Cocoa reaches port warehouses in jute sacks of 68 kg, and people still drag them off the stacks by hand. A warehouse operator needs an automated guided vehicle with a sack-handling arm and a conveyor on board. It drives up to a stack, takes the sacks one by one and delivers each over the edge of a hopper behind it. In the stack, neighbouring sacks close off the long sides; only the top and one end are free. The cloth must not tear.

The operator's own mechanics will keep the machine for 15 years. Spares must come from drawings or open trade catalogues, with no major assembly tied to one supplier's controls.

The maker builds special machines, with welders, machinists and three fitters. It will build six of these a year. Dedicated tooling may cost €40,000 in all.

| Need | Target or limit |
|---|---|
| Sack | 68 kg, 1.0 × 0.75 m |
| Sack ends to be picked | 0.6 to 1.9 m ahead of the bumper, 0.4 to 1.6 m above the floor |
| Hopper edge | 1.4 m above the floor |
| Rate | 60 sacks an hour |
| Size, arm folded | at most 5.2 m long, 2.3 m wide, 2.8 m high |
| Mass | at most 4,200 kg |
| Travel | 1 m/s on level concrete |
| Work between charges | 6 h |
| Site's charging plate | 48 V, 100 A, contacts 20 mm above the floor |
| Surroundings | dry, 5 to 40 °C, jute and bean dust |
| Standards | ISO 3691-4, ISO 10218 |
| Cost to build | €280,000 |

---

**What a loose 68 kg sack asks**

1. **Load cases.** The sack weighs 0.67 kN; with a gripper of about 40 kg the arm carries 1.06 kN. One sack a minute is slow, so reach, overturning and the hold on the cloth decide the design, not speed.

**Where arm, belt and cabinet stand**

2. **Arm front left, cabinet behind it, conveyor along the right.** The arm's vertical axis is 0.82 m behind the front bumper, so the far sack end is 2.72 m away. An arm at mid-length would need 3.23 m, and the payload alone would add 0.5 kN m at the shoulder. The deck is 2,370 × 1,670.

3. **A level infeed, then a steep rise.** The arm lays the sack on a level run of 1,228 between rollers. The belt climbs at 40.5° to a crest roller 1.93 m up. One straight 22° slope would also get there, but the sack would have to be laid on a slope and 0.2 m higher. The conveyor is turned 4.5°, which brings the chute's end to 0.19 m from the centre line.

4. **Cleats.** At 40.5° a smooth belt needs friction of tan 40.5° = 0.85, too much for jute on PVC. Cleats 44 high stand 308 apart, so a sack rests on about three. Acetal shoes hold the belt's edges down in its two hollow bends.

5. **Belt drive.** At 0.35 m/s a sack is on the belt for 12 s, so there is only one at a time. With bed friction of 0.3 it pulls 0.67 × (0.65 + 0.23) = 0.59 kN, or 25 N m at the drum. A drum motor gives 60 N m and needs no room outside the side plates.

6. **Overhang.** The conveyor reaches far behind its rear bearer. A sack at the chute's end (700 N, 3.27 m out) bends the two 180 × 10 side plates with 2.3 kN m: 25 MPa at the bearer's screw holes. The conveyor's own weight adds nearly twice that, so the plates see about 70 MPa.

**Holding jute**

7. **Fingers with needles.** Suction leaks through jute, and side clamps find no room between sacks. Three long fingers swing down past the free end and back it; three short ones press the cloth against them with twelve 6 mm needles. Each needle carries 667 / 12 = 56 N. The motor's 40 N m is doubled by gears to 80 at the fingers; its brake holds 200 there without power.

**An arm that the customer can repair**

8. **Own links, catalogue drives.** A complete catalogue arm would tie the customer to one supplier's controls. So the links are made from drawings, and the servo motors, cycloidal reducers and bearings are bought.

9. **Iron castings.** Seven links and housings are sand-cast. Welded boxes would need many seams and a thick ring at each bearing seat; permanent moulds would break the tooling limit. Patterns and core boxes suit six sets a year.

10. **Shoulder and balancer.** At the longest reach, sack and gripper ask 1.06 × 2.80 = 3.0 kN m at J2; the links bring this to about 8.2 by estimated masses. Three nested springs pull with 36 kN on a lever of 0.198 m and take off 7.1. A J2 drive without them would have to hold all 8.2; the chosen one is rated at 5.4. The most that it must hold in any pose is estimated at 4.3, still to be tested.

11. **Wrist motors at the elbow.** Motors at the wrist would add their mass 1.2 m further out. Shafts run through the forearm instead, one inside the other.

| Axis | Motor × gearing | Reducer's rating | Static need |
|---|---|---|---|
| J3 | 22 × 210 = 4.6 kN m | 3.8 kN m | about 2.8 |
| J4 | 8.5 × 150 = 1.3 kN m | 1.0 kN m | about 0.5 |
| J5 | 8.5 × 148 = 1.3 kN m | 1.0 kN m | about 0.5 |
| J6 | 8.5 × 99 = 0.8 kN m | 1.0 kN m | about 0.2 |

J1 turns about the vertical and has only inertia to overcome, with 3.6 kN m rated.

**Standing still, then driving**

12. **Four jacks.** The arm works only on jacks set 1,480 × 2,080 apart. With the arm stretched to the front left, one jack carries about 18 kN by estimated masses. If the floor sinks beside it, it can gain half of the other three's 19 kN, 18 + 9.5 = 27.5 in all, or 27.5 × 4,200 / 3,700 = 31.2 at the mass allowed. So each is rated at 35; one of 20 would be 11.2 short. At 2.3 mm/s they take 60 / 2.3 = 26 s to reach the floor. Floor friction of 0.35 holds at most 36.3 × 0.35 × 1.28 = 16 kN m, with the whole weight spread evenly over the jacks; J1's peak is 7.8. With 27.5 kN on one jack and 9.5 on the opposite one, only 9.5 × 0.35 × 2.55 = 8.5 is left. That is still above 7.8 but with little to spare, so whether the stretched arm needs a lower J1 limit must be worked out.

13. **Two sprung drive wheels and eight casters.** Springs press each drive wheel down with 5.5 kN, so dips of up to 15 mm can't unload it. At 220 N m and a radius of 115 the pair pushes with 3.8 kN; rolling takes about 0.7. The casters bear the remaining 2,580 kg. If only three touched, they would carry 860 kg each on average, of 900 allowed; at 4,200 kg it would be 3,080 / 3 = 1,027. So stronger casters are needed, unless a sum shows that the worst load stays below 900.

14. **48 V below, 400 V in the arm.** The charging plate fixes 48 V for batteries, wheels and jacks. J2's 5 kW would be 104 A at 48 V, too much to lead through moving joints, so a 12 kVA inverter feeds 400 V servos. The arm's motors add up to 20 kW, but at one sack a minute the controller can slow them.

15. **Seeing and stopping.** Scanners at two opposite corners look along all four sides. A safety PLC lets either the wheels or the arm run, never both. Cameras on the light frame find the top sack.

**Making six a year**

- Chassis: S355 plate, laser-cut and welded. The arm's thick seat is flame-cut, then milled and tapped after welding, so distortion doesn't matter.
- Cabinet, panels, beds: laser-cut and folded sheet, no press tools.
- Links: grey iron, with draft and machining stock.
- Wrist cheeks, gripper plates, fingers: aluminium, to save mass far out.
- Spur gears: 42CrMo4, hobbed, hardened, ground.
- Finger wheels' guard: printed PETG.
- Bought: motors, reducers, mitre gears, jacks, casters, belt, rollers, batteries, electrics.

**Assembly and cables**

1. Weld, machine and paint the chassis; add trim, guards and scanners.
2. Fit casters, drive units and jacks; close the bays with the battery trays.
3. Bolt down the cabinet and fill it through its doors, then mount the conveyor and the light frame.
4. Bolt foot, J1 reducer and turret to the seat. Add lower arm with balancer, then the upper arm, built on the bench.
5. Fit the gripper and lay the arm's cables. They rise through hollow J1 and a sleeve on the lower arm; the gripper's lead follows the forearm in a hose, with spiral lengths for slack.

The cabinet's doors lift off, since the conveyor leaves no room to swing them. To change the inverter, the conveyor must come off its eight screws.

**Check against the brief**

- Sack, 68 kg: met by the arm's six axes, on estimated masses. The needles' hold and the cloth's survival: to be tested. Its 1.0 × 0.75 m fits the level run, with 5 mm a side between the plates.
- Picking zone: met. All its corners lie within the joints' ranges; at 0.4 m height the fingers reach about 2.1 m ahead.
- Hopper edge: met, the chute ends at 1.59 m. Whether jute always slides at 28.5°: to be tested.
- Rate: to be tested, once the cycle is worked out with the arm slowed to 12 kVA.
- Size: met, about 4.66 × 2.06 × 2.50 m.
- Mass: met by estimate, 3,700 kg.
- Travel: met, 1 m/s, if the motors are ordered for 83 × 40 = 3,320 rpm; it takes 0.7 of their 4 kW.
- Six hours: to be tested; 24 kWh, drained completely, allows a mean of 4 kW. The real draw is still to be calculated.
- Charging plate: voltage, current and height are met; the shoes' contact pressure is to be tested. Level with the contacts, the shoes couldn't press on them. So they are sprung by 10 mm and hang 15 mm above the floor when free: the contacts push them up by 20 − 15 = 5, which leaves 5 either way for worn treads and an uneven floor. Sloped ends let them climb the plate. Of the parts that can't give way, the drive wheels' swing arms hang lowest, at 18 mm, so the vehicle needs a flat floor.
- Dust and heat: filter fans and sealed gear rooms; to be tested.
- Standards: to be tested. The scanners are let 45 mm into their guards and look out about 175 mm above the floor, 200 − 175 = 25 below the top of ISO 3691-4's lying test body. On top of the guards they would look out at 220 and miss it. An arm or a leg on the floor can still lie below their view, so a person lying down needs particular attention: the risk assessment must settle whether the bumpers need contact edges.
- Spares: met for the arm's links, motors and reducers. Not shown for controller, servo drives and safety PLC: each needs a second source and a supply for 15 years.
- Tooling and cost: not costed; quotes must be held against €40,000 and €280,000 before release. Sand castings, folded sheet, the balancer and the small inverter serve them.

A weak spot that stays open: the arm's stops have no buffers, so safety-rated drive limits alone keep it off cabinet, lights and incline. Those limits must be proved to the level that ISO 10218 asks; buffers would guard only the ends of the joints' ranges, and the cabinet stands within them.

How the four jacks share the load on a real floor is to be tested. Their housings, 90 across, clear the swivelling casters by only 165 − 45 − 112 = 8 mm, so none thicker may be bought.

design.py (build123d, millimetres) builds the pieces and their assembly, and ends with product, the parts list, where each made piece names the folder of its shop programs. Its other words: bodies: what moves as one, the first standing still; joins: how the copies of a body hold; joints: a tree, each at 0 in the pose drawn; stops: copies that meet at the end of a range; loops: pins that close a linkage; couples: gears, screws, belts and cables; rolls: how it runs on the floor; springs: their two ends; cables: drawn only; order: each copy with the way it comes from, and how far; show: about six seconds of the product at work; along: threaded on before the wire is fixed; yearly: how many are made in a year; spec: the ratings, loads, sizes and flows of such a product; drives: what moves each axis; tools: tool points with their payload. Part 1 of 6:

FILE: design.py
"""Mobile sack-handling cell: a guided vehicle with a six-axis arm, a cleated conveyor, a control cabinet and a light frame."""

import math
from contextlib import contextmanager
from functools import cache

from build123d import *


# ------------------------------------------------------------------ sizes: vehicle (front is -y, left is +x)
WIDTH, LENGTH, CORNER = 1670, 2370, 110
DECK, SKIRT = 280, 70  # above the floor
DECK_T, WALL_T, RIB_T, TRIM_T, TRAY_T = 20, 10, 20, 2, 10
HX, HY, UNDER = WIDTH / 2, LENGTH / 2, DECK - DECK_T
WELD_V = 4  # the open corner between two walls
LONG_RIB_X, CROSS_RIB_Y = 555, 330  # inner faces
SEAT_AT, SEAT_SIZE, SEAT_T = (428, -555), (660, 620), 38
SEAT_RISE, SEAT_STOCK, SEAT_GAP = 2, 2, 1.5  # above the deck; milled off after welding; play in its opening, into one corner of which it is pushed
HATCH_AT, HATCH_SIZE = (-200, 750), (520, 520)
DUCT_D, DUCT_Z = 80, 170  # cable holes
BAND_Z = 198  # top of the red panels
CASTER_X, CASTER_YS, CASTER_H, CASTER_D, CASTER_TRAIL = 700, (620, 880), 165, 125, 40
WHEEL_D, WHEEL_W, TRACK = 230, 80, 840
SWING_PIVOT, SWING_T, SWING_Z = (240, 20), 25, -75  # from the wheel's centre
SWING_NOSE, SWING_RANGE = (-348, 15, 55), 3.6  # tip, underside and top; the wheel rises and drops 15
SPRING_X, WHEEL_SPRING = -180, dict(wire=12, outer=110, active_coils=5, free_length=210, fitted_length=140)  # 5.5 kN at the wheel, 3.4 at full droop
JACK_AT, JACK_H, JACK_LIFT, JACK_STROKE, RAM_D = (740, 1040), 165, 60, 75, 55  # the four parking jacks
BATTERY_SIZE, BATTERY_Y = (540, 660, 160), 735
GUARD_AT, GUARD_Z = (HX - CORNER, HY + TRIM_T), (90, 150)
SCANNER_Z, SCANNER_SINK, SCANNER_LEAD_Z = 105, 7, 142  # the scanner stands in its guard and looks out at 175; how deep its screws' heads lie; its lead
SCANNER_AT, LIGHT_AT = (122, 45), (-250, 133)  # from the guard's origin; the scanner's axis stands outside the planes of both walls and sees along them

# ------------------------------------------------------------------ sizes: cabinet and light frame
CABINET_AT, CABINET_X, CABINET_Y, CABINET_H = (535, 655), 285, 440, 2095  # half depth, half width, wall height
CABINET_FLAT, CABINET_SLANT, CABINET_SEAM = 245, 95, -150
CABINET_T, FLOOR_T, ROOF_RISE = 2.5, 10, 25
DOOR_Y, DOORS = 365, ((8, 680), (745, 2060))  # openings: half width, sill and lintel
PANEL_Z, PANEL_WRAP = (992, CABINET_H), 50  # the red panel
KICK_Z, KICK_WRAP = (0, 55), 205  # the strip along the foot of the three outer faces
VENT_Z, VENT_PITCH, VENTS, VENT_W = 1362, 19.5, 24, 345
CONTROL_Z, STOP_Z = 1187, 975
PLATE_X, PLATE_Z, PLATE_Y, PLATE_T = 165, (800, 2020), 350, 5  # the mounting plate
TUBE, TUBE_WALL, FRAME_X, FRAME_FRONT, FRAME_TOP = 45, 5, 975, -470, 2373
LAMP_SIZE, LAMP_X, LAMP_DROP, LAMP_AHEAD = (66, 44, 800), 462, 95, 45
POST_LAMP_AT = (112, 2255)  # y and top of the two hanging lamps
CAMERA_Y, CAMERA_RISE, CAMERA_TILT = -450, 72, 30

# ------------------------------------------------------------------ sizes: conveyor
CONVEYOR_AT, CONVEYOR_SKEW, CONVEYOR_X, SIDE_T, SIDE_DEPTH = (-452, -31), -4.5, 390, 10, 180
INFEED_Z, TAIL_Y, FOOT_Y, INCLINE, INCLINE_RUN, TOP_RUN = 433, -1075, 153, 40.5, 2304, 695
TAIL_END, HEAD_END = 60, 145  # how far the side plates reach past the end rollers
ROLLER_D, ROLLER_X, SHAFT_FLATS = 80, 365, 17
SHOE_R, SHOE_T, SHOE_W, SHOE_ARC, SHOE_LIP = 300, 28, 38, 42, 6  # hold the belt's edges down in its two hollow bends, and guide it
BELT_X, BELT_T, CLEAT_X, CLEAT_H, CLEAT_PITCH, FIRST_CLEAT = 360, 4, 330, 44, 308, 37
BELT_PLAY = 5.5  # from each edge to the shoes' lips; the belt comes 4 wider or narrower
GUIDE_W, GUIDE_H, GUIDE_PLAY = 8, 5, 1  # two strips beside the cleats track the belt between the shoes; they are welded on in a jig, spaced within 1
CONDUIT_D, CONDUIT_WALL, CONDUIT_BEND, CONDUIT_DROP = 12, 1, 48, 28  # the drum motor's lead runs in it, so far under the rollers' line
TIE, BED_T = 30, 3
BEARER_YS, BEARER_W, BEARER_T = (-800, 40), 120, 10
CHUTE_START, CHUTE_L, CHUTE_FALL, CHUTE_T = (95, 15), 740, 28.5, 6

# ------------------------------------------------------------------ sizes: arm
ARM_AT = (428, -512)
J2_OUT, J2_UP, LOWER_LINK, ELBOW_UP, FOREARM_LINK, FLANGE_OUT = 312, 670, 1075, 225, 1280, 215
J1_POSE, J2_POSE, J3_POSE, J4_POSE, J5_POSE, J6_POSE = -70, -35, 74, 49, -32, -40
DRAFT, STOCK = 1.2, 3
FOOT_X, FOOT_FRONT, FOOT_REAR, FOOT_T, FOOT_BOX = 305, -335, 265, 45, (150, 385, 215)
J1_FACE, TURRET_Z, DISC_R = 222, 300, 275
J1_MOTOR_AT, J1_MOTOR_Z, PIPE_D = (18, -149), 455, 90
J2_FACE, J2_MOTOR_Y, J2_HUB_R, J2_FLOOR = 100, -80, 190, 150
J3_FACE, J3_MOTOR_Y, J3_HUB_R, J3_FLOOR, J3_OUTSIDE = 270, 70, 160, 305, 348
TRUNNION, BALANCER_Y, ROD_PIN, BRACKET_Y = (-395, 630), 160, (-198, -11), (312, 352)
CAN_D, CAN_WALL, CAN_ENDS, ROD_D, ROD_L = 290, 10, (-120, 305), 40, 600
ARM_WALL, HOSE_D, HORN_WALL = 14, 45, 2.5
HORN_PATH, HORN_BEND = [(28, 262, 735), (42, 381, 872), (105, 381, 1255), (222, 249, 1318)], 135
GEARBOX_X, GEARBOX_Y, GEARBOX_Z, J4_FACE = (130, 255), 130, (85, 363), 295
FOREARM_END, FOREARM_R, NECK_R, HOSE_ROLL, HOSE_CLAMP_XS, FOREARM_PAD_X = 990, 69, 100, 45, (420, 775), 625
CROSS_X, CHEEK_Y, CHEEK_R, CHEEK_FLOOR = -160, (88, 126), (112, 78), 110
J5_FACE, J6_FACE, TOOL_D = 93, 197, 160
MODULE, GEAR_W, PINION_TEETH, BACKLASH = 2, 16, 24, 0.16
ELBOW_STAGES = {"J4": (72, 46.5, 196), "J5": (72, 133.5, 176), "J6": (48, -110, 156)}  # teeth, where the motor lies, the gear's rear face
WRIST_TEETH, WRIST_GEAR_Y = (64, 96), (112, 124)
MITRE_TEETH, MITRE_BORE, MITRE_END = {"J5": 32, "J6": 22}, 20, 44  # the wrist's bevel stages; their hubs end so far from the apex
TUBE_D, TUBE_SHAFT_WALL, CORE_D, KEY = 40, 8, 20, 6
CORE_BEARING_D, CORE_BEARING_L, CORE_SEAT_L = 26, 20, 64  # two needle bearings carry the core shaft in the tube shaft's wrist end

# Cycloidal reducers: flange, spigot and carrier diameters; depth of the flange's two faces and of the whole below the output face;
# centre bore
REDUCERS = {
    "J1": dict(flange=440, spigot=380, carrier=330, depths=(8, 78, 88), bore=130, case_screws=(16, 410, 12), out_screws=(12, 270, 16)),
    "J2": dict(flange=372, spigot=320, carrier=280, depths=(8, 75, 100), bore=52, case_screws=(16, 346, 12), out_screws=(12, 200, 16)),
    "J3": dict(flange=315, spigot=268, carrier=230, depths=(8, 80, 100), bore=52, case_screws=(16, 292, 10), out_screws=(12, 160, 12)),
    "J4": dict(flange=256, spigot=200, carrier=176, depths=(6, 40, 60), bore=72, case_screws=(12, 230, 8), out_screws=(12, 150, 10)),
    "Wrist": dict(flange=194, spigot=154, carrier=130, depths=(6, 36, 56), bore=27, case_screws=(12, 174, 8), out_screws=(12, 100, 8)),
}
# Servo motors: square flange, pilot, bolt circle, thread and its depth, gasket, body length, shaft diameter and length
SERVOS = {
    "Axis": dict(size=174, pilot=114.3, pcd=200, screw=12, tapped=22, gasket=170, length=212, shaft=(35, 70)),
    "Wrist": dict(size=130, pilot=110, pcd=145, screw=8, tapped=16, gasket=126, length=170, shaft=(24, 45)),
}
SERVOS["Shoulder"] = SERVOS["Axis"] | dict(length=249)
INPUT_GEARS, INPUT_WEB, SHAFT_TAP = {"J1": 142, "J2": 90, "J3": 108}, 8, (12, 28)  # how far each reaches from its motor; the web that its screw draws onto the shaft's end
GASKET_T, GASKET_RECESS = 1, 0.8  # the flange lands on iron and squeezes the gasket by a fifth
SOCKET_L, SOCKET_WAYS = 22, {"J1": -145, "J2": 115, "J3": 15, "J4": -95, "J5": -110, "J6": 180}  # each is swivelled toward its cable
# Ball bearings: bore, outside, width
BEARINGS = {"6804": (20, 32, 7), "6005": (25, 47, 12), "6208": (40, 80, 18), "3205": (25, 52, 20.6), "3306": (30, 72, 30.2)}

# ------------------------------------------------------------------ sizes: gripper (x out of the flange)
GRIP_Y, GRIP_PLATE_T, BACK_T = 80, 12, 18
FINGER_AT, FINGER_TEETH, FINGER_POSE, FINGER_RANGE = (195, -70), 48, 200, 72.8  # at the end of the range the short fingers' tips meet the long ones
FINGER_YS, FINGER_W, FINGER_R, FINGER_REACH, FINGER_SHAFT_D = (140, -28, -195), 50, 46, (275, 115), 25
NEEDLE_XS, NEEDLE_PITCH, NEEDLE_D, NEEDLE_OUT = (58, 96), 26, 6, 24  # they reach the cloth ahead of the finger's tip
HANGER_YS, HANGER_T, BEAM, BEAM_AT, BEAM_YS = (110, -143), 28, 40, (243, 20), (-235, 200)
GLAND_AT, GLAND_D, GLAND_PITCH, GLAND_L, CORD_D = (38, 97), 16, 1.5, 10, 9  # grips the gripper's lead where it enters the side plate
TRAIN_ANGLE, TRAIN_Y = 126, -84  # the line from the rear finger shaft to the motor, and the gears' inner face

# Metric threads: pitch, clearance hole, counterbore
METRIC = {3: (0.5, 3.4, 6.5), 4: (0.7, 4.5, 8), 5: (0.8, 5.5, 10), 6: (1, 6.6, 11), 8: (1.25, 9, 15), 10: (1.5, 11, 18), 12: (1.75, 13.5, 20), 16: (2, 17.5, 26), 20: (2.5, 22, 33), 24: (2, 26, 40)}  # M24 is the rod end's fine thread
CLAMP_HOLE = 7, 18
CLINCH = {3: (4.2, 6.3, 1.5), 5: (6.4, 8.7, 2)}  # self-clinching nuts: hole, body, height
PORT_D, PORT_PITCH, PLUG_L = 10, 1, 8  # grease ports, shut by flush DIN 906 plugs
LEAD, PLAY, GRIP, N7 = 0.8, 0.06, 0.03, 0.02  # lead-in chamfer, running or locating play, interference of a gear that is shrunk on, that of a bearing in its housing


# ------------------------------------------------------------------ sketch and feature helpers
def cos(degrees):
    return math.cos(math.radians(degrees))


def sin(degrees):
    return math.sin(math.radians(degrees))


def polar(r, degrees, centre=(0, 0)):
    return centre[0] + r * cos(degrees), centre[1] + r * sin(degrees)


WAYS = {"+X": ((1, 0, 0), (0, 1, 0)), "-X": ((-1, 0, 0), (0, -1, 0)), "+Y": ((0, 1, 0), (1, 0, 0)), "-Y": ((0, -1, 0), (1, 0, 0)), "+Z": ((0, 0, 1), (1, 0, 0)), "-Z": ((0, 0, -1), (1, 0, 0))}
SKETCH_PLANES = {"X": (Plane.YZ, 1), "Y": (Plane.XZ, -1), "Z": (Plane.XY, 1)}
CUT, KEEP = Mode.SUBTRACT, Mode.INTERSECT
FEATURES = []  # the holes, seats and pockets of the pieces built so far, for their programs


def facing(way, origin=(0, 0, 0)):
    """The place at origin whose z points along way: an axis' name or a vector."""
    return (Plane(origin, WAYS[way][1], WAYS[way][0]) if isinstance(way, str) else Plane(origin, z_dir=way)).location


def spot(place, *point):
    return tuple((place * Pos(*point)).position)


def heading(place, way=(0, 0, 1)):
    return tuple(Vector(spot(place, *way)) - place.position)


def ring(count, pcd, centre=(0, 0, 0), way="+Z", start=0.5):
    """Points on a bolt circle, the first a part of a pitch from x."""
    return [spot(facing(way, centre), *polar(pcd / 2, (k + start) * 360 / count)) for k in range(count)]


def grid(xs, ys, zs):
    return [(x, y, z) for x in xs for y in ys for z in zs]


def both(v, middle=0):
    return middle - v, middle + v


def closed(corners):
    """A face through corners (start, middle or None, end): an arc at each, a line to the next."""
    edges = []
    for (a, middle, b), (c, _, _) in zip(corners, corners[1:] + corners[:1]):
        edges += [Edge.make_three_point_arc(a, middle, b)] if middle is not None else []
        edges += [Edge.make_line(b, c)] if (c - b).length > 1e-6 else []
    face = Face(Wire(edges))
    return face if face.normal_at().Z > 0 else -face


def outline(points):
    """A face through corners (u, v) or (u, v, radius)."""
    at, corners = [Vector(*p[:2]) for p in points], []
    for before, p, after, given in zip(at[-1:] + at, at, at[1:] + at[:1], points):
        a, b, r = (before - p).normalized(), (after - p).normalized(), sum(given[2:])
        half = a.get_angle(b) / 2
        back = r * cos(half) / sin(half)
        corners.append((p + a * back, p + (a + b).normalized() * (r / sin(half) - r) if r else None, p + b * back))
    return closed(corners)


def wrapped(circles):
    """The face that a band encloses round circles (u, v, radius), anticlockwise; a negative radius presses it in from outside."""
    normals = [math.degrees(math.atan2(b[1] - a[1], b[0] - a[0]) - math.acos((a[2] - b[2]) / math.dist(a[:2], b[:2]))) for a, b in zip(circles, circles[1:] + circles[:1])]
    corners = []
    for (u, v, r), come, go in zip(circles, normals[-1:] + normals, normals):
        half = (go - come) % 360 / 2 if r > 0 else -((come - go) % 360) / 2
        corners.append((Vector(polar(r, come, (u, v))), Vector(polar(r, come + half, (u, v))) if r else None, Vector(polar(r, go, (u, v)))))
    return closed(corners)


def box(us, vs, r=0):
    return outline([(us[0], vs[0], r), (us[1], vs[0], r), (us[1], vs[1], r), (us[0], vs[1], r)])


def disc(d, centre=(0, 0)):
    return Face(Wire.make_circle(d / 2, Plane((*centre[:2], 0))))


def slot(a, b, width):
    return wrapped([(*a, width / 2), (*b, width / 2)])


def mirrored(half):
    """A whole outline from its half on the +u side."""
    return [*half, *((-p[0], *p[1:]) for p in reversed(half) if p[0])]


def beside(line, offset):
    """A polyline shifted to its left, and the angle that it turns left at each corner."""
    runs = [math.degrees(math.atan2(b[1] - a[1], b[0] - a[0])) for a, b in zip(line, line[1:])]
    turns = [0, *((b - a + 180) % 360 - 180 for a, b in zip(runs, runs[1:])), 0]
    return [polar(offset / cos(turn / 2), run + turn / 2 + 90, p) for p, run, turn in zip(line, runs[:1] + runs, turns)], turns


def folded(line, t, r):
    """The section of a sheet that lies to the left of a polyline, bent to the inner radius r."""
    left, turns = beside(line, t)
    radius = lambda turn, outer: 0 if not turn else r + t * ((turn > 0) == outer)
    return outline([(*p, radius(a, True)) for p, a in zip(line, turns)] + [(*p, radius(a, False)) for p, a in zip(left, turns)][::-1])


def prism(faces, a, b, axis="Z", mode=Mode.ADD):
    """Extrudes sketches from a to b along an axis; they are drawn in (y, z), (x, z) or (x, y)."""
    plane, sign = SKETCH_PLANES[axis]
    faces = faces if isinstance(faces, list) else [faces]
    extrude([plane.offset(sign * a) * f for f in faces], amount=b - a, dir=plane.z_dir * sign, mode=mode)


def turned(profile, centre=(0, 0, 0), way="+Z", mode=Mode.ADD):
    """Revolves a half section (radius, height)."""
    place = facing(way, centre)
    revolve(place * (Plane.XZ * outline(profile)), axis=Axis(centre, heading(place)), mode=mode)


def sleeve(outer, inner, z0, z1, lead=0):
    """The half section of a ring, or of a bar, with its edges broken."""
    a, b = outer / 2, inner / 2
    if not lead:
        return [(b, z0), (a, z0), (a, z1), (b, z1)]
    inside = [(b + lead, z1), (b, z1 - lead), (b, z0 + lead), (b + lead, z0)] if inner else [(0, z1), (0, z0)]
    return [(a - lead, z0), (a, z0 + lead), (a, z1 - lead), (a - lead, z1), *inside]


def drafted(face, a, b, axis, edge=0, parting=0):
    """A sketch on the parting plane, drawn out to a and b with draft; its end edges are rounded."""
    plane, sign = SKETCH_PLANES[axis]
    halves = []
    for height in (sign * (a - parting), sign * (b - parting)):
        if height:
            half = Solid.extrude_taper(face, (0, 0, abs(height) / cos(DRAFT)), DRAFT)
            half = half if half.center().Z > 0 else half.mirror(Plane.XY)
            half = half.fillet(edge, half.faces().sort_by(Axis.Z)[-1].edges()) if edge else half
            halves.append(half if height > 0 else half.mirror(Plane.XY))
    return plane.offset(sign * parting) * (halves[0].fuse(*halves[1:]) if halves[1:] else halves[0])


def blend(radius):
    """Fillets the creases that the last feature made."""
    fillet(edges(Select.NEW), radius)


def sunk(profile, points, way, **feature):
    tool = Solid.revolve(Plane.XZ * outline(profile), 360, Axis.Z)
    add([facing(way, p) * tool for p in points], mode=CUT)
    FEATURES.extend(dict(feature, at=p, way=heading(facing(way))) for p in points)


def drill(points, way, d, depth, reamed=False):
    """Through holes, from points on a face that looks along way."""
    sunk([(0, 0), (d / 2, 0), (d / 2, -depth), (0, -depth)], points, way, kind="ream" if reamed else "drill", d=d, depth=depth)


def clear(points, way, m, depth):
    drill(points, way, METRIC[m][1], depth)


def clinch_holes(points, way, m, depth):
    drill(points, way, CLINCH[m][0], depth)


def counterbore(points, way, m, depth, sink=0, above=0):
    """Clearance holes for socket screws; the heads' seats lie sink below the points, and are cleared to above."""
    _, d, head = METRIC[m]
    sunk([(0, above), (head / 2, above), (head / 2, -sink), (d / 2, -sink), (d / 2, -depth), (0, -depth)], points, way, kind="drill", d=d, depth=depth, counterbore=(head, sink), above=above)


def countersink(points, way, m, depth):
    d, head = METRIC[m][1], 2.24 * m
    sunk([(0, 0), (head / 2, 0), (d / 2, (d - head) / 2), (d / 2, -depth), (0, -depth)], points, way, kind="drill", d=d, depth=depth, countersink=head)


def tap(points, way, m, depth, through=False, **fine):
    """Tapped holes at the thread's major diameter; a blind one ends in the drilled core hole. A through hole may have a fine pitch."""
    core, deeper = m - METRIC[m][0], depth + 2.5 * METRIC[m][0]
    end = [(0, -depth)] if through else [(core / 2, -depth), (core / 2, -deeper), (0, -deeper - 0.3 * core)]
    sunk([(0, 0), (m / 2, 0), (m / 2, -depth), *end], points, way, kind="tap", d=m, depth=depth, blind=0 if through else deeper, **fine)


def ports(places):
    """The inlet and outlet of a gear room: (point, way, length). The grease goes in by a nipple, with the other plug out."""
    r, core, depth = PORT_D / 2, (PORT_D - PORT_PITCH) / 2, PLUG_L + 4
    for at, way, length in places:
        sunk([(0, 2), (r, 2), (r, -depth), (core, -depth), (core, -length), (0, -length - 0.6 * core)], [at], way, kind="tap", d=PORT_D, pitch=PORT_PITCH, depth=depth, blind=length, port=True)


def dowel_hole(points, way, d, depth):
    core = d / 2 - (0.25 if d > 13 else 0.1)
    sunk([(0, 0), (d / 2, 0), (d / 2, -depth), (core, -depth), (core, -depth - 2), (0, -depth - 2 - 0.6 * core)], points, way, kind="ream", d=d, depth=depth, blind=depth + 2)


def open_out(points, way, d, depth):
    """Reamed seats in the ends of tubes, with a lead-in."""
    core = d / 2 - 0.25
    sunk([(0, 0), (d / 2 + LEAD, 0), (d / 2, -LEAD), (d / 2, -depth), (core, -depth), (0, -depth - 0.6 * core)], points, way, kind="ream", d=d, depth=depth, countersink=d + 2 * LEAD, in_tube=True)


def clamp_holes(points, way, depth, sink=0):
    """Holes that a piece is screwed to the mill's fixture by."""
    d, head = CLAMP_HOLE
    mouth = [(head / 2, 0), (head / 2, -sink), (d / 2, 0.3 * (d - head) - sink)] if sink else [(d / 2, 0)]
    sunk([(0, 0), *mouth, (d / 2, -depth), (0, -depth)], points, way, kind="clamp", d=d, depth=depth, sink=sink)


def seat(centre, way, *steps, above=0):
    """Milled steps (diameter, depth below centre) round one axis, each with a lead-in. With above, the first is a face that is cleared so high."""
    profile, top = [(0, above)], above
    for k, (d, depth) in enumerate(steps):
        lead = 0 if above and not k else LEAD
        profile += [(d / 2 + lead, top), (d / 2, top - lead)][: 1 + bool(lead)] + [(d / 2, -depth)]
        FEATURES.append(dict(kind="seat", at=centre, way=heading(facing(way)), d=d, top=top, floor=-depth, lead=lead))
        top = -depth
    turned([*profile, (0, top)], centre, way, CUT)


def pocket(face, centre, way, depth):
    """A milled pocket; the sketch lies in facing(way, centre)."""
    extrude(facing(way, centre) * face, amount=-depth, dir=heading(facing(way)), mode=CUT)
    FEATURES.append(dict(kind="pocket", at=centre, way=heading(facing(way)), face=face, depth=depth))


def keyway(d, z0, z1, width=KEY):
    """The keyway of a bore, toward +x (DIN 6885)."""
    prism(box((0, d / 2 + 0.5 * width), both(width / 2)), z0, z1, mode=CUT)


def shaft_key(d, z0, z1, width=KEY):
    """The key that a bought shaft comes with, toward +x."""
    prism(box((0, d / 2 + 0.4 * width), both(width / 2 - 0.01)), z0, z1)


def key_seat(d, z, length):
    pocket(slot((0, -(length - KEY) / 2), (0, (length - KEY) / 2), KEY), (d / 2, 0, z), "+X", 0.6 * KEY)


def teeth(count):
    """The outline of a spur gear with a tooth on +x; 20 degree involute."""
    pitch = MODULE * count / 2
    base, root, tip = pitch * cos(20), pitch - 1.25 * MODULE, pitch + MODULE
    involute = lambda r: math.degrees(math.sqrt((r / base) ** 2 - 1) - math.acos(base / r))
    half = lambda r: math.degrees((math.pi * MODULE / 2 - BACKLASH) / 2 / pitch) + involute(pitch) - involute(max(r, base))
    flank, corners = [max(root, base), pitch, tip], []
    for k in range(count):
        for side in (-1, 1):
            foot = [(Vector(polar(root, 360 * k / count + side * half(base))),) * 3] if root < base else []
            arc = tuple(Vector(polar(r, 360 * k / count + side * half(r))) for r in flank[::-side])
            corners += [*((a, None, b) for a, _, b in foot), arc][::-side]
    return closed(corners)


def meshed(angle, line, driver, follower):
    """How far a gear is turned to mesh with one that is turned by angle and lies back along line."""
    return line + 180 + 180 / follower - (angle - line) * driver / follower


# ------------------------------------------------------------------ standard parts
@cache
def make_screw(standard, d, length):
    head = {"ISO4762": {3: 5.5, 4: 7, 5: 8.5, 6: 10, 8: 13, 10: 16, 12: 18, 16: 24, 20: 30}[d], "ISO7380": 1.75 * d if d != 5 else 9.5, "ISO10642": 2.24 * d, "ISO4026": d}[standard] / 2
    shank = [(0, -length), (0.4 * d, -length), (d / 2, 0.1 * d - length)]
    top, rest = {
        "ISO4762": (d, [(d / 2, 0), (head, 0), (head, 0.9 * d), (head - 0.1 * d, d)]),
        "ISO7380": (0.55 * d, [(d / 2, 0), (head, 0), (head, 0.1 * d), (0.45 * d, 0.55 * d)]),
        "ISO10642": (0, [(d / 2, d / 2 - head), (head, 0)]),
        "ISO4026": (0, [(d / 2, 0)]),
    }[standard]
    with BuildPart() as screw:
        turned([*shank, *rest, (0, top)])
        prism(outline([polar({"ISO4762": 0.46, "ISO4026": 0.28}.get(standard, 0.36) * d, 60 * k) for k in range(6)]), top - 0.4 * d, top, mode=CUT)
    return screw.part


@cache
def make_sleeve(outer, inner, length, lead=0):
    with BuildPart() as part:
        turned(sleeve(outer, inner, 0, length, lead))
    return part.part


def make_grease_plug():
    with BuildPart() as plug:
        turned(sleeve(PORT_D, 0, -PLUG_L, 0, 0.5))
        prism(outline([polar(2.9, 60 * k) for k in range(6)]), -4, 0, mode=CUT)
    return plug.part


def make_clinch_nut(m):
    hole, body, height = CLINCH[m]
    with BuildPart() as nut:
        turned([(m / 2, -0.9), (hole / 2, -0.9), (hole / 2, 0), (body / 2, 0), (body / 2, height), (m / 2, height)])
    return nut.part


def make_nut():
    """ISO 4032 M5."""
    with BuildPart() as nut:
        prism(outline([polar(4 / cos(30), 60 * k) for k in range(6)]), 0, 4.7)
        prism(disc(5), 0, 4.7, mode=CUT)
    return nut.part


def make_inner_ring(code):
    bore, outer, width = BEARINGS[code]
    return make_sleeve(round(bore + 0.32 * (outer - bore), 1), bore, width)


def make_outer_ring(code):
    bore, outer, width = BEARINGS[code]
    return make_sleeve(outer, round(bore + 0.32 * (outer - bore), 1) + 0.1, width)


def make_spring(wire, outer, fitted_length, **coils):
    return make_sleeve(outer, outer - 2 * wire, fitted_length)


@cache
def make_key(d, length):
    """A parallel key as it sits in a shaft of diameter d."""
    with BuildPart() as key:
        prism(slot((0, -(length - KEY) / 2), (0, (length - KEY) / 2), KEY - 0.02), d / 2 - 0.6 * KEY, d / 2 + 0.4 * KEY, "X")
    return key.part


# ------------------------------------------------------------------ chassis
HALF_TURNS = (Location(), Rot(0, 0, 180))
CABINET = Pos(*CABINET_AT, DECK)
CONVEYOR = Pos(*CONVEYOR_AT) * Rot(0, 0, CONVEYOR_SKEW)
FOOT = Pos(*ARM_AT, DECK + SEAT_RISE)
SIDE, END = facing("+X", (HX - WALL_T, 0, 0)), facing("+Y", (0, HY - WALL_T, 0)) * Rot(0, 0, 180)  # walls are drawn with their height as y
DRIVE = facing("+X", (TRACK / 2, 0, WHEEL_D / 2))
GUARD = Pos(*GUARD_AT)

FOOT_SCREWS = grid((-265, -195, 195, 265), (-295, 225), [FOOT_T - 2])
FOOT_DOWELS = grid(both(275), [-150], [0])
CABINET_SCREWS = grid((-240, 20, 150), both(400), [FLOOR_T])
CABINET_DUCTS, BELT_DUCT = [(-60, y) for y in both(380)], (CONVEYOR_X - SIDE_T - CONDUIT_D / 2, 230)
DECK_EARTH = CABINET * Pos(*CABINET_DUCTS[0], -DECK_T) * Pos(0, -64) * Rot(180, 0, -90)
COLLECTOR_SCREWS = grid(both(80), [420], [-8])
BEARER_SCREWS = grid(both(290), both(35), [BEARER_T])
HATCH_SCREWS = grid(both(HATCH_SIZE[0] / 2 + 20), (-200, 0, 200), [3])
TRAY_SCREWS = grid(both(LONG_RIB_X + RIB_T / 2), (400, 720, 1040), [0])
CASTER_SCREWS = grid(both(62), both(40), [-8])
JACKS = [Pos(side * JACK_AT[0], y, UNDER) * HALF_TURNS[side < 0] for side in (1, -1) for y in both(JACK_AT[1])]
JACK_FLANGE_SCREWS, JACK_MOTOR_X, JACK_MOTOR_D = grid(both(42), both(42), [-12]), -75, 56
CONNECTOR_SCREWS, CONNECTOR_H = grid(both(55), both(55), [5]), (45, 95)  # the top of the socket and of the plug
NOSE_X, DROOP_STOP_T, DROOP_SCREW_X = TRACK / 2 + SWING_Z + SWING_T / 2, 15, 36
NOSE_TOP = WHEEL_D / 2 + SWING_PIVOT[1] + (SWING_NOSE[2] - SWING_PIVOT[1]) * cos(SWING_RANGE) + (SWING_PIVOT[0] - SWING_NOSE[0]) * sin(SWING_RANGE)
DROOP_STOP_H = WHEEL_D / 2 + SWING_PIVOT[1] - SKIRT + (SWING_NOSE[1] - SWING_PIVOT[1] - (SWING_PIVOT[0] + CROSS_RIB_Y) * sin(SWING_RANGE)) / cos(SWING_RANGE)
DROOP_SCREWS = [(x, SKIRT + 13) for x in both(DROOP_SCREW_X, NOSE_X)]
BATTERY_SCREWS = grid(both(BATTERY_SIZE[0] / 2 + 15), both(260), [5])
SIDE_PANEL = [(HY - CORNER - WELD_V, SKIRT), (HY - CORNER - WELD_V, BAND_Z), (830, BAND_Z), (625, SKIRT)]
SIDE_PANEL_SCREWS = [(1045, 95), (1045, 175), (760, 100)]
SIDE_BAND_SCREWS = [(-560, 135), (0, 135), (560, 135)]
END_PANEL = [(HX - CORNER - WELD_V, SKIRT), (HX - CORNER - WELD_V, BAND_Z), (310, BAND_Z), (310, 172), (245, 172), (245, 130), (285, SKIRT)]
END_BAND_SCREWS = [(x, 120) for x in both(190)]
FASCIA_X, FASCIA_Z = 309, (173, DECK - 2)
FASCIA_SCREWS = [(x, z) for x in both(296) for z in (190, 245)]
WINDOW = [(0, 186), (35, 190), (60, 212), (60, 255)]
GUARD_SCREWS = [(-55, 120), (-22, 120)]  # from the guard's origin, along the end wall
GUSSET_X, GUSSET_T, GUSSET_SCREW_Z = -440, 15, 135
RAIL_SCREWS = [(20, 60), (110, 115)]
LIGHT_SCREWS = both(152)
SCANNER_SCREWS = [polar(30, a, SCANNER_AT) for a in (15, 115)]
GUARD_LOBE = [(-75, 0), (4, 0, 11), (88, -84, 8), (185, 5, 30), (185, 95, 30), (125, 143, 30), (45, 143, 30), (-10, 85, 40), (-75, 45, 10)]


def on(points, z):
    return [(*p[:2], z) for p in points]


def either_side(points):
    return [(sign * p[0], *p[1:]) for sign in (1, -1) for p in points]


def from_guard(points):
    """Places on an end wall, from places along it that are measured from the guard's origin."""
    return [(GUARD_AT[0] + x, z) for x, z in points]


def make_deck():
    with BuildPart() as deck:
        prism(outline(mirrored([(HX - CORNER, -HY), (HX, CORNER - HY), (HX, HY - CORNER), (HX - CORNER, HY)])), 0, DECK_T)
        prism([box(*((at - size / 2 - SEAT_GAP, at + size / 2) for size, at in zip(SEAT_SIZE, SEAT_AT))), box(both(HATCH_SIZE[0] / 2, HATCH_AT[0]), both(HATCH_SIZE[1] / 2, HATCH_AT[1]), 30)], 0, DECK_T, mode=CUT)
        prism([disc(DUCT_D, spot(CABINET, *p)) for p in CABINET_DUCTS] + [disc(30, spot(CONVEYOR, *BELT_DUCT))], 0, DECK_T, mode=CUT)
        tap(on([spot(CABINET, *p) for p in CABINET_SCREWS] + [spot(CONVEYOR * Pos(0, y), *p) for y in BEARER_YS for p in BEARER_SCREWS], DECK_T), "+Z", 12, DECK_T, True)
        tap(on([spot(Pos(*HATCH_AT), *p) for p in HATCH_SCREWS], DECK_T), "+Z", 4, 12)
        tap([(*spot(DECK_EARTH, 0, 0, 0)[:2], 0)], "-Z", 5, 12)
        tap(on([spot(jack, *p) for jack in JACKS for p in JACK_FLANGE_SCREWS], 0), "-Z", 8, 13)
    return deck.part


SEAT_AXIS = Pos(ARM_AT[0] - SEAT_AT[0], ARM_AT[1] - SEAT_AT[1])


def seat_blank():
    with BuildPart() as blank:
        prism(box(both(SEAT_SIZE[0] / 2), both(SEAT_SIZE[1] / 2)), -SEAT_T, SEAT_STOCK)
        prism(disc(100, spot(SEAT_AXIS, 0, 0, 0)), -SEAT_T, SEAT_STOCK, mode=CUT)
    return blank.part


def make_arm_seat():  # it is faced, tapped and reamed once the chassis is welded
    with BuildPart() as plate:
        add(seat_blank())
        seat((0, 0, 0), "+Z", (1000, 0), above=SEAT_STOCK + 1)
        tap(on([spot(SEAT_AXIS, *p) for p in FOOT_SCREWS], 0), "+Z", 20, SEAT_T, True)
        drill([spot(SEAT_AXIS, *p) for p in FOOT_DOWELS], "+Z", 16, SEAT_T, True)
        tap(on([spot(SEAT_AXIS, *p) for p in CONNECTOR_SCREWS], 0), "+Z", 6, 14)
        clamp_holes(grid(both(230), (-190, -60, 130, 200), [SEAT_STOCK]), "+Z", SEAT_T + SEAT_STOCK, 12)
    return plate.part


def make_base_socket():  # the arm's harness plugs in here, behind the foot's cover
    with BuildPart() as socket:
        prism(box(both(65), both(65), 8), 0, 5)
        prism(box(both(45), both(45), 6), 0, CONNECTOR_H[0])
        prism(outline([(-38, -38), (38, -38), (38, 26), (26, 38), (-38, 38)]), CONNECTOR_H[0] - 20, CONNECTOR_H[0], mode=CUT)  # keyed by one corner
        clear(CONNECTOR_SCREWS, "+Z", 6, 5)
    return socket.part


def make_base_plug():
    with BuildPart() as plug:
        prism(outline([(-38, -38), (38, -38), (38, 26), (26, 38), (-38, 38)]), CONNECTOR_H[0] - 20, CONNECTOR_H[0])
        prism(box(both(45), both(45), 6), *CONNECTOR_H)
    return plug.part


def make_side_wall():
    with BuildPart() as wall:
        prism(box(both(HY - CORNER - WELD_V), (SKIRT, UNDER)), 0, WALL_T)
        tap(on(either_side(SIDE_PANEL_SCREWS) + SIDE_BAND_SCREWS, WALL_T), "+Z", 5, WALL_T, True)
    return wall.part


def make_end_wall():
    with BuildPart() as wall:
        prism(box(both(HX - CORNER - WELD_V), (SKIRT, UNDER)), 0, WALL_T)
        prism(box(both(284), (180, UNDER)), 0, WALL_T, mode=CUT)  # behind the fascia
        prism([disc(16, p) for p in either_side(from_guard([LIGHT_AT]))], 0, WALL_T, mode=CUT)
        clear(on(either_side(from_guard([*GUARD_SCREWS, (GUSSET_X + GUSSET_T / 2, GUSSET_SCREW_Z)])), WALL_T), "+Z", 8, WALL_T)
        tap(on(FASCIA_SCREWS + END_BAND_SCREWS + either_side(from_guard([(LIGHT_AT[0] + x, LIGHT_AT[1]) for x in LIGHT_SCREWS])), WALL_T), "+Z", 5, WALL_T, True)
    return wall.part


def make_corner_wall():
    with BuildPart() as wall:
        prism(box(both(round(CORNER * cos(45)) - WELD_V - 0.5), (SKIRT, UNDER)), 0, WALL_T)
        prism(disc(20, (0, SCANNER_LEAD_Z)), 0, WALL_T, mode=CUT)  # the scanner's lead
    return wall.part


def seat_notch(k):
    return box(both(SEAT_SIZE[k] / 2 + SEAT_GAP, SEAT_AT[k]), (DECK + SEAT_RISE - SEAT_T, UNDER))


def make_long_rib(under_seat=False):
    with BuildPart() as rib:
        prism(box(both(HY - WALL_T), (SKIRT, UNDER)), 0, RIB_T)
        prism([disc(DUCT_D, (y, DUCT_Z)) for y in both(1090)] + [seat_notch(1)] * under_seat, 0, RIB_T, mode=CUT)
        tap([(y, SKIRT, RIB_T / 2) for y in sorted({sign * p[1] for p in TRAY_SCREWS for sign in (1, -1)})], "-Y", 10, 24)
    return rib.part


def make_cross_rib(under_seat=False):
    with BuildPart() as rib:
        prism(box(both(LONG_RIB_X), (SKIRT, UNDER)), 0, RIB_T)
        prism(box(both(SWING_T / 2 + 2, NOSE_X), (SKIRT, NOSE_TOP)), 0, RIB_T, mode=CUT)  # guides and stops the swing arm's nose
        tap(on(DROOP_SCREWS, 0), "-Z", 8, RIB_T, True)
        prism([disc(DUCT_D, (x, DUCT_Z)) for x in (-490, 0, 490)] + [seat_notch(0)] * under_seat, 0, RIB_T, mode=CUT)
    return rib.part


def make_droop_stop():  # shuts the rib's slot under the swing arm's nose
    with BuildPart() as stop:
        prism(box(both(DROOP_SCREW_X + 14, NOSE_X), (SKIRT, SKIRT + DROOP_STOP_H)), -DROOP_STOP_T, 0)
        clear(on(DROOP_SCREWS, 0), "+Z", 8, DROOP_STOP_T)
    return stop.part


def make_caster_bearer():
    middle = sum(CASTER_YS) / 2
    with BuildPart() as bearer:
        prism(box((LONG_RIB_X + RIB_T - CASTER_X, HX - WALL_T - CASTER_X), both(230)), 0, RIB_T)
        tap([(x, y + at - middle, RIB_T) for x, y, _ in CASTER_SCREWS for at in CASTER_YS], "+Z", 10, RIB_T, True)
    return bearer.part


def make_tray():
    with BuildPart() as tray:
        prism(box(both(LONG_RIB_X + RIB_T + 8), (CROSS_RIB_Y, 1100), 10), 0, TRAY_T)
        clear(on(TRAY_SCREWS, TRAY_T), "+Z", 10, TRAY_T)
        tap([(x, y + BATTERY_Y, TRAY_T) for x, y, _ in BATTERY_SCREWS], "+Z", 8, TRAY_T, True)
        tap(on(COLLECTOR_SCREWS, TRAY_T), "+Z", 8, TRAY_T, True)
    return tray.part


def make_hatch():
    with BuildPart() as hatch:
        prism(box(both(HATCH_SIZE[0] / 2 + 35), both(HATCH_SIZE[1] / 2 + 20), 20), 0, 3)
        countersink(HATCH_SCREWS, "+Z", 4, 3)
    return hatch.part


def trim(face, screws, t=TRIM_T):
    prism(face, 0, t)
    clear(on(screws, t), "+Z", 5, t)


def make_side_panel():
    with BuildPart() as panel:
        trim(outline(SIDE_PANEL), SIDE_PANEL_SCREWS)
    return panel.part


def make_side_band():
    with BuildPart() as band:
        trim(outline(mirrored([(y - 3, z) for y, z in SIDE_PANEL[:1:-1]])), SIDE_BAND_SCREWS)
    return band.part


def make_end_panel():
    with BuildPart() as panel:
        trim(outline(END_PANEL), from_guard([(LIGHT_AT[0] + x, LIGHT_AT[1]) for x in LIGHT_SCREWS]))
        prism(disc(16, from_guard([LIGHT_AT])[0]), 0, TRIM_T, mode=CUT)
        clear(on(from_guard([*GUARD_SCREWS, (GUSSET_X + GUSSET_T / 2, GUSSET_SCREW_Z)]), TRIM_T), "+Z", 8, TRIM_T)
    return panel.part


def make_end_band():
    with BuildPart() as band:
        trim(outline(mirrored([(x - 1.5, z) for x, z in END_PANEL[:3:-1]])), END_BAND_SCREWS)
    return band.part


def make_fascia():
    slots = [slot((side * (100 + 8 * (k == 0)), 190 + 12 * k), (side * (240 - 25 * (k == 0)), 190 + 12 * k), 6) for side in (1, -1) for k in range(6)]
    with BuildPart() as fascia:
        trim(box(both(FASCIA_X), FASCIA_Z), FASCIA_SCREWS)
        prism([outline(mirrored(WINDOW)), *slots], 0, TRIM_T, mode=CUT)
    return fascia.part


def make_fascia_window():
    with BuildPart() as pane:
        prism(box(both(78), (182, 258), 4), 0, 3)
    return pane.part


def make_guard_block(hand=1):
    """The corner bumper; hand 1 carries a scanner, -1 is its mirror image."""
    low, high = GUARD_Z
    turn = lambda points: [(hand * p[0], *p[1:]) for p in points]
    with BuildPart() as block:
        prism(outline(turn(GUARD_LOBE)), low, high)
        chamfer(block.faces().sort_by(Axis.Z)[-1].edges(), 6)
        tap(on(turn(RAIL_SCREWS), low), "-Z", 10, 22)
        tap([(x, 0, z) for x, z in turn(GUARD_SCREWS)], "-Y", 8, 20)
        if hand > 0:
            seat((*SCANNER_AT, high), "+Z", (102, high - SCANNER_Z))
            for end, width in (((90, 0), 38), ((-74, -112), 14)):  # one notch shows the scanner's display, the other lets its lead in
                pocket(slot((0, 0), end, width), (*SCANNER_AT, high), "+Z", 15)
            counterbore(on(SCANNER_SCREWS, low), "-Z", 6, SCANNER_Z - low, SCANNER_SINK)
    return block.part


def make_guard_rail():
    with BuildPart() as rail:
        prism(outline([*GUARD_LOBE[:7], (0, 98, 20), (GUSSET_X + 10, 98, 10), (GUSSET_X, 80, 10), (GUSSET_X, 0), (GUSSET_X + 25, 0), (GUSSET_X + 25, 60, 12), (-75, 60, 12)]), 0, GUARD_Z[0] - SKIRT)
        clear(on(RAIL_SCREWS, GUARD_Z[0] - SKIRT), "+Z", 10, GUARD_Z[0] - SKIRT)
        clear([(GUSSET_X + GUSSET_T / 2, 40, GUARD_Z[0] - SKIRT)], "+Z", 6, GUARD_Z[0] - SKIRT)
    return rail.part


def make_guard_gusset():
    with BuildPart() as gusset:
        prism(outline([(0, GUARD_Z[0]), (85, GUARD_Z[0]), (85, GUARD_Z[0] + 6), (30, 162, 8), (0, 162)]), -GUSSET_T / 2, GUSSET_T / 2)
        tap([(0, GUSSET_SCREW_Z, 0)], "-X", 8, 18)
        tap([(40, GUARD_Z[0], 0)], "-Y", 6, 16)
    return gusset.part


def make_end_light():
    with BuildPart() as light:
        prism(box(both(165), both(25), 6), 0, 20)
        prism(box(both(140), both(15), 5), 14, 20, mode=CUT)
        counterbore([(x, 0, 20) for x in LIGHT_SCREWS], "+Z", 5, 20, 8)
    return light.part


def make_end_light_lens():
    with BuildPart() as lens:
        prism(box(both(140), both(15), 5), 14, 22)
    return lens.part


def make_scanner():
    with BuildPart() as scanner:
        turned([(0, 0), (46, 0), (50, 4), (50, 52), (0, 52)])
        prism(box((44, 52), both(15), 2), 34, 46)  # display
        tap([(x - SCANNER_AT[0], y - SCANNER_AT[1], 0) for x, y in SCANNER_SCREWS], "-Z", 6, 14)
    return scanner.part


def make_scanner_hood():
    with BuildPart() as hood:
        turned([(0, 52), (42, 52), (53, 88), (56, 88), (56, 97, 4), (0, 100)])
    return hood.part


def make_battery():
    x, y, z = BATTERY_SIZE
    with BuildPart() as battery:
        prism(box(both(x / 2), both(y / 2), 10), 0, z)
        prism(box(both(x / 2 + 28), both(285), 6), 0, 5)
        prism([box(both(25, at), (y / 2, y / 2 + 22)) for at in both(190)], 80, 120)  # plugs
        clear(BATTERY_SCREWS, "+Z", 8, 5)
    return battery.part


def make_collector():  # it hangs under the rear tray and meets a charging plate in the floor
    with BuildPart() as collector:
        prism(box(both(60), (285, 450), 6), -30, 0)
        prism(box(both(95), (400, 440), 6), -8, 0)
        for x in both(30):  # sprung shoes, as they hang when free
            prism(outline([(310, -30), (335, -45), (405, -45), (430, -30)]), *both(15, x), "X")
        prism(box(both(25), (290, 320)), 0, 20)  # plug
        clear(on(COLLECTOR_SCREWS, 0), "+Z", 8, 8)
    return collector.part


# ------------------------------------------------------------------ running gear
CASTER_AXLE = (0, CASTER_TRAIL, CASTER_D / 2 - CASTER_H)
WHEEL_MOTOR_SCREWS = ring(6, 165, (0, 0, SWING_Z - 15))
LUG_T, LUG_GAP, PIVOT_D, PIVOT_BUSH_D = 15, 1, 25, 32
HUB_D, HUB_Z, HUB_L = 50, SWING_Z - 15, 100  # its two bushes take the moment of the overhung wheel
PIVOT_HUB = sleeve(HUB_D - 0.2, PIVOT_BUSH_D, 0, HUB_L, LEAD)
LUG_ZS = (HUB_Z - LUG_GAP - LUG_T, HUB_Z + HUB_L + LUG_GAP)
SPRING_SEAT = [(0, 0), (56, 0), (57, 1), (57, 10), (42, 10), (42, 23), (40, 25), (0, 25)]
SPRING_PAD = UNDER - WHEEL_D / 2 - WHEEL_SPRING["fitted_length"] - 20
PIVOT_L = HUB_L + 2 * (LUG_GAP + LUG_T)
PIVOT_PIN = [(0, -8), (21, -8), (22, -7), (22, 0), (PIVOT_D / 2 - PLAY / 2, 0), (PIVOT_D / 2 - PLAY / 2, PIVOT_L - 1), (PIVOT_D / 2 - 1, PIVOT_L), (0, PIVOT_L)]


def make_caster_plate():
    with BuildPart() as plate:
        prism(box(both(76), both(55), 12), -8, 0)
        turned([(0, -8), (46, -8), (46, -16), (15, -16), (15, -30), (0, -30)])
        clear(on(CASTER_SCREWS, 0), "+Z", 10, 8)
    return plate.part


def make_caster_fork():
    _, y, z = CASTER_AXLE
    with BuildPart() as fork:
        prism(disc(92), -34, -16.1)
        prism(outline([(-40, -34), (y - 22, z - 22, 20), (y + 22, z - 22, 20), (y + 22, z + 10), (40, -34)]), -9, 9, "X")
        prism([disc(30.1)], -30.1, -16, mode=CUT)
        prism(disc(20.1, (y, z)), -9, 9, "X", CUT)
    return fork.part


def make_caster_wheels():
    r = CASTER_D / 2
    with BuildPart() as wheels:
        turned([(0, -44), (18, -44), (22, -40), (r - 14, -40), (r - 12, -46), (r, -46, 6), (r, -10, 6), (20, -10), (20, -9.1), (10, -9.1), (10, 0), (0, 0)])
        mirror(about=Plane.XY)
    return wheels.part


def make_wheel():
    r, w = WHEEL_D / 2, WHEEL_W / 2
    with BuildPart() as wheel:
        turned([(22.5, -w), (45, -w), (50, -10), (r - 35, -10), (r - 28, -w), (r, -w, 8), (r, w, 8), (r - 28, w), (r - 35, 10), (50, 10), (45, w), (22.5, w)])
        keyway(45, -w, w, 14)
    return wheel.part


def make_wheel_motor():
    with BuildPart() as motor:
        turned([(28.1, SWING_Z + SWING_T), (65 - PLAY / 2, SWING_Z + SWING_T), (65 - PLAY / 2, SWING_Z), (92, SWING_Z), (92, SWING_Z - 15), (70, SWING_Z - 15), (70, -210), (0, -210), (0, -150.1), (28.1, -150.1)])
        prism(outline([polar(68, 22.5 + 45 * k) for k in range(8)]), -350, -210)
        prism(disc(100), -385, -350)  # brake and encoder
        clear(on(WHEEL_MOTOR_SCREWS, SWING_Z), "+Z", 10, 15)
    return motor.part


def make_wheel_shaft():
    with BuildPart() as shaft:
        turned([(0, -150), (28, -150), (28, -WHEEL_W / 2), (22.5, -WHEEL_W / 2), (22.5, WHEEL_W / 2 - 1), (0, WHEEL_W / 2 - 1)])
        shaft_key(45, -30, 30, 14)
        tap([(0, 0, WHEEL_W / 2 - 1)], "+Z", 12, 28)
    return shaft.part


def make_swing_arm():
    tip, under, top = SWING_NOSE
    with BuildPart() as arm:
        prism(wrapped([(tip, under, 0), (-312, under - 20, -20), (-262, -40, 20), (-125, -90, -30), (0, 0, 97), (*SWING_PIVOT, 44), (0, 0.1, 97), (SPRING_X + 60, SPRING_PAD + 14, -14), (-260, SPRING_PAD + 5, -5), (-285, top - 15, 15), (tip, top, 0)]), 0, SWING_T)
        seat((0, 0, SWING_T), "+Z", (130, SWING_T))
        seat((*SWING_PIVOT, SWING_T), "+Z", (HUB_D, SWING_T))
        tap(on(WHEEL_MOTOR_SCREWS, SWING_T), "+Z", 10, SWING_T, True)
        clamp_holes(on([(-285, 10), (-230, -38), (-130, -38), (120, 10), (180, 15)], SWING_T), "+Z", SWING_T)
    return arm.part

def make_swing_lug():
    u, v = SWING_PIVOT
    with BuildPart() as lug:
        prism(outline([(u - 36, v - 36, 30), (CROSS_RIB_Y, v - 36), (CROSS_RIB_Y, UNDER - WHEEL_D / 2 - 15), (CROSS_RIB_Y - 15, UNDER - WHEEL_D / 2), (u - 60, UNDER - WHEEL_D / 2)]), 0, LUG_T)
        drill([(u, v, LUG_T)], "+Z", PIVOT_D, LUG_T, True)
    return lug.part


def make_pivot_pin():
    with BuildPart() as pin:
        turned(PIVOT_PIN)
        tap([(0, 0, PIVOT_L)], "+Z", 12, 28)
    return pin.part


def make_spring_seat():
    with BuildPart() as part:
        turned(SPRING_SEAT)
    return part.part


def make_jack_housing():
    with BuildPart() as housing:
        prism(box(both(55), both(55), 14), -12, 0)
        prism([disc(90), disc(JACK_MOTOR_D, (JACK_MOTOR_X, 0))], -JACK_H, -12)
        prism(slot((0, 0), (JACK_MOTOR_X, 0), JACK_MOTOR_D), -55, -12)  # the gearbox
        prism(disc(RAM_D + 0.1), -JACK_H, -20, mode=CUT)
        clear(on(JACK_FLANGE_SCREWS, 0), "+Z", 8, 12)
    return housing.part


def make_jack_ram():  # with its rubber-faced foot
    sole = JACK_LIFT - UNDER
    return revolved([(0, sole), (45, sole, 3), (45, sole + 14), (RAM_D / 2, sole + 20), (RAM_D / 2, -20), (0, -20)])


def make_end_washer():
    with BuildPart() as washer:
        prism(disc(60), 0, 6)
        clear([(0, 0, 6)], "+Z", 12, 6)
    return washer.part


# ------------------------------------------------------------------ cabinet
CABINET_HALF = [(-CABINET_X, -CABINET_Y), (CABINET_X - CABINET_SLANT, -CABINET_Y), (CABINET_X, -CABINET_FLAT)]
CABINET_PLAN = [*CABINET_HALF, *((x, -y) for x, y in reversed(CABINET_HALF))]
SLANT = math.degrees(math.atan2(CABINET_SLANT, CABINET_Y - CABINET_FLAT))
PANEL = facing("+X", (CABINET_X + TRIM_T, 0, 0))  # on the red panel
SLANTS = [Pos(CABINET_X, side * CABINET_FLAT) * Rot(0, 0, side * SLANT) * facing("+X", (0, side * 128, STOP_Z)) for side in (1, -1)]  # at the stop buttons
PLATE = facing("-X", (PLATE_X, 0, 0))
PANEL_SCREWS = [(y, z) for y in both(CABINET_FLAT - 25) for z in (1020, 1520, 2010)]
CONTROL_SCREWS = [(y, CONTROL_Z + z) for y in both(60) for z in both(112)]
SOCKETS, SELECTOR_AT, RESET_AT = [(y, CONTROL_Z + 82) for y in both(51)], (-51, CONTROL_Z), (51, CONTROL_Z)
STOP_AT, START_AT = (0, CONTROL_Z - 62), (0, CONTROL_Z - 94)
STOP_PLATE = [(-75, -55, 5), (-10, -55, 5), (68, -18, 5), (68, 26, 5), (-75, 26, 5)]
STOP_BUTTON_U, BUTTON_HOLE, BARREL_L = 35, 22.5, 18
BROW_Z = CABINET_H - 22
FRAME_SCREWS = [(x, -CABINET_Y, FRAME_TOP - TUBE / 2 - DECK) for x in (-110, -20, 70, 150)]
FRAME_DUCT_X = 25
BAR_ZS, BAR_SIZE = (PLATE_Z[0] + 25, PLATE_Z[1] - 25), (10, 40)
PLATE_SCREWS = [(y, z) for y in both(PLATE_Y - 20) for z in BAR_ZS]
ROOF_TOP = CABINET_H + ROOF_RISE
MAST_AT, MAST_H, MAST_REACH = (160, -75), 82, 150
MAST_SCREWS, NAVIGATOR_SCREWS = grid(both(22), [-22], [3]), grid(both(20), [MAST_REACH], [MAST_H])
LATCH_AT, ROOF_HOLE_AT = (340, 1385), (MAST_AT[0], MAST_AT[1] + 70)
SWITCH_SHAFT, SWITCH_SHAFT_U, HANDLE_H = 8, 72, 38  # the door's handle turns the fuse switch
EARTH_STUDS, FLOOR_EARTH_AT = [(310, 600), (310, 800)], (100, -345)  # on the lower and the upper door
# What hangs on the mounting plate: width, height and depth, then where
DEVICES = {
    "Servo drive": ((150, 380, 260), [(u, 1740) for u in (-220, -50, 120)]),
    "Belt drive": ((90, 260, 180), [(275, 1740)]),
    "Controller": ((260, 200, 150), [(-30, 1385)]),
    "Safety PLC": ((180, 120, 110), [(220, 1385)]),
    "Wheel driver": ((160, 170, 70), [(120, 915)]),
    "Converter": ((100, 130, 120), [(-270, 1120)]),
    "Lamp driver": ((80, 130, 90), [(-15, 915)]),
    "Contactor": ((100, 110, 100), [(u, 1120) for u in (-160, -45, 70)]),
    "Fuse switch": ((180, 230, 180), [(SWITCH_SHAFT_U - LATCH_AT[0], LATCH_AT[1])]),
    "Fuse holder": ((50, 90, 60), [(u, 915) for u in (-315, -260, -205)]),
    "Fuse block": ((100, 90, 70), [(-118, 915)]),
    "Earth bar": ((110, 50, 25), [(275, 915)]),
    "Braking resistor": ((160, 400, 60), [(35, 1735)]),  # on the plate's back, in the air that leaves by the vent
}
DEVICE_SCREWS = {name: [(u, v + side * (size[1] / 2 + 10)) for u, v in places for side in (1, -1)] for name, (size, places) in DEVICES.items()}
FANS, FAN_HOLE, FAN_DEPTH, FAN_FLANGE_T = [(u, 250) for u in both(170)], 216, 95, 10  # in the lower door, behind the conveyor
FAN_SCREWS = grid(both(120), both(120), [FAN_FLANGE_T])
BOARD_AT, BOARD_SIZE, BOARD_T, BOARD_LIFT = (225, 1120), (180, 120), 1.6, 12
TERMINALS = dict(zip(("supply", "brakes 1", "safety", "brakes 2", "feedback", "brakes 3"), grid((-52, 0, 52), both(50), [BOARD_T])))
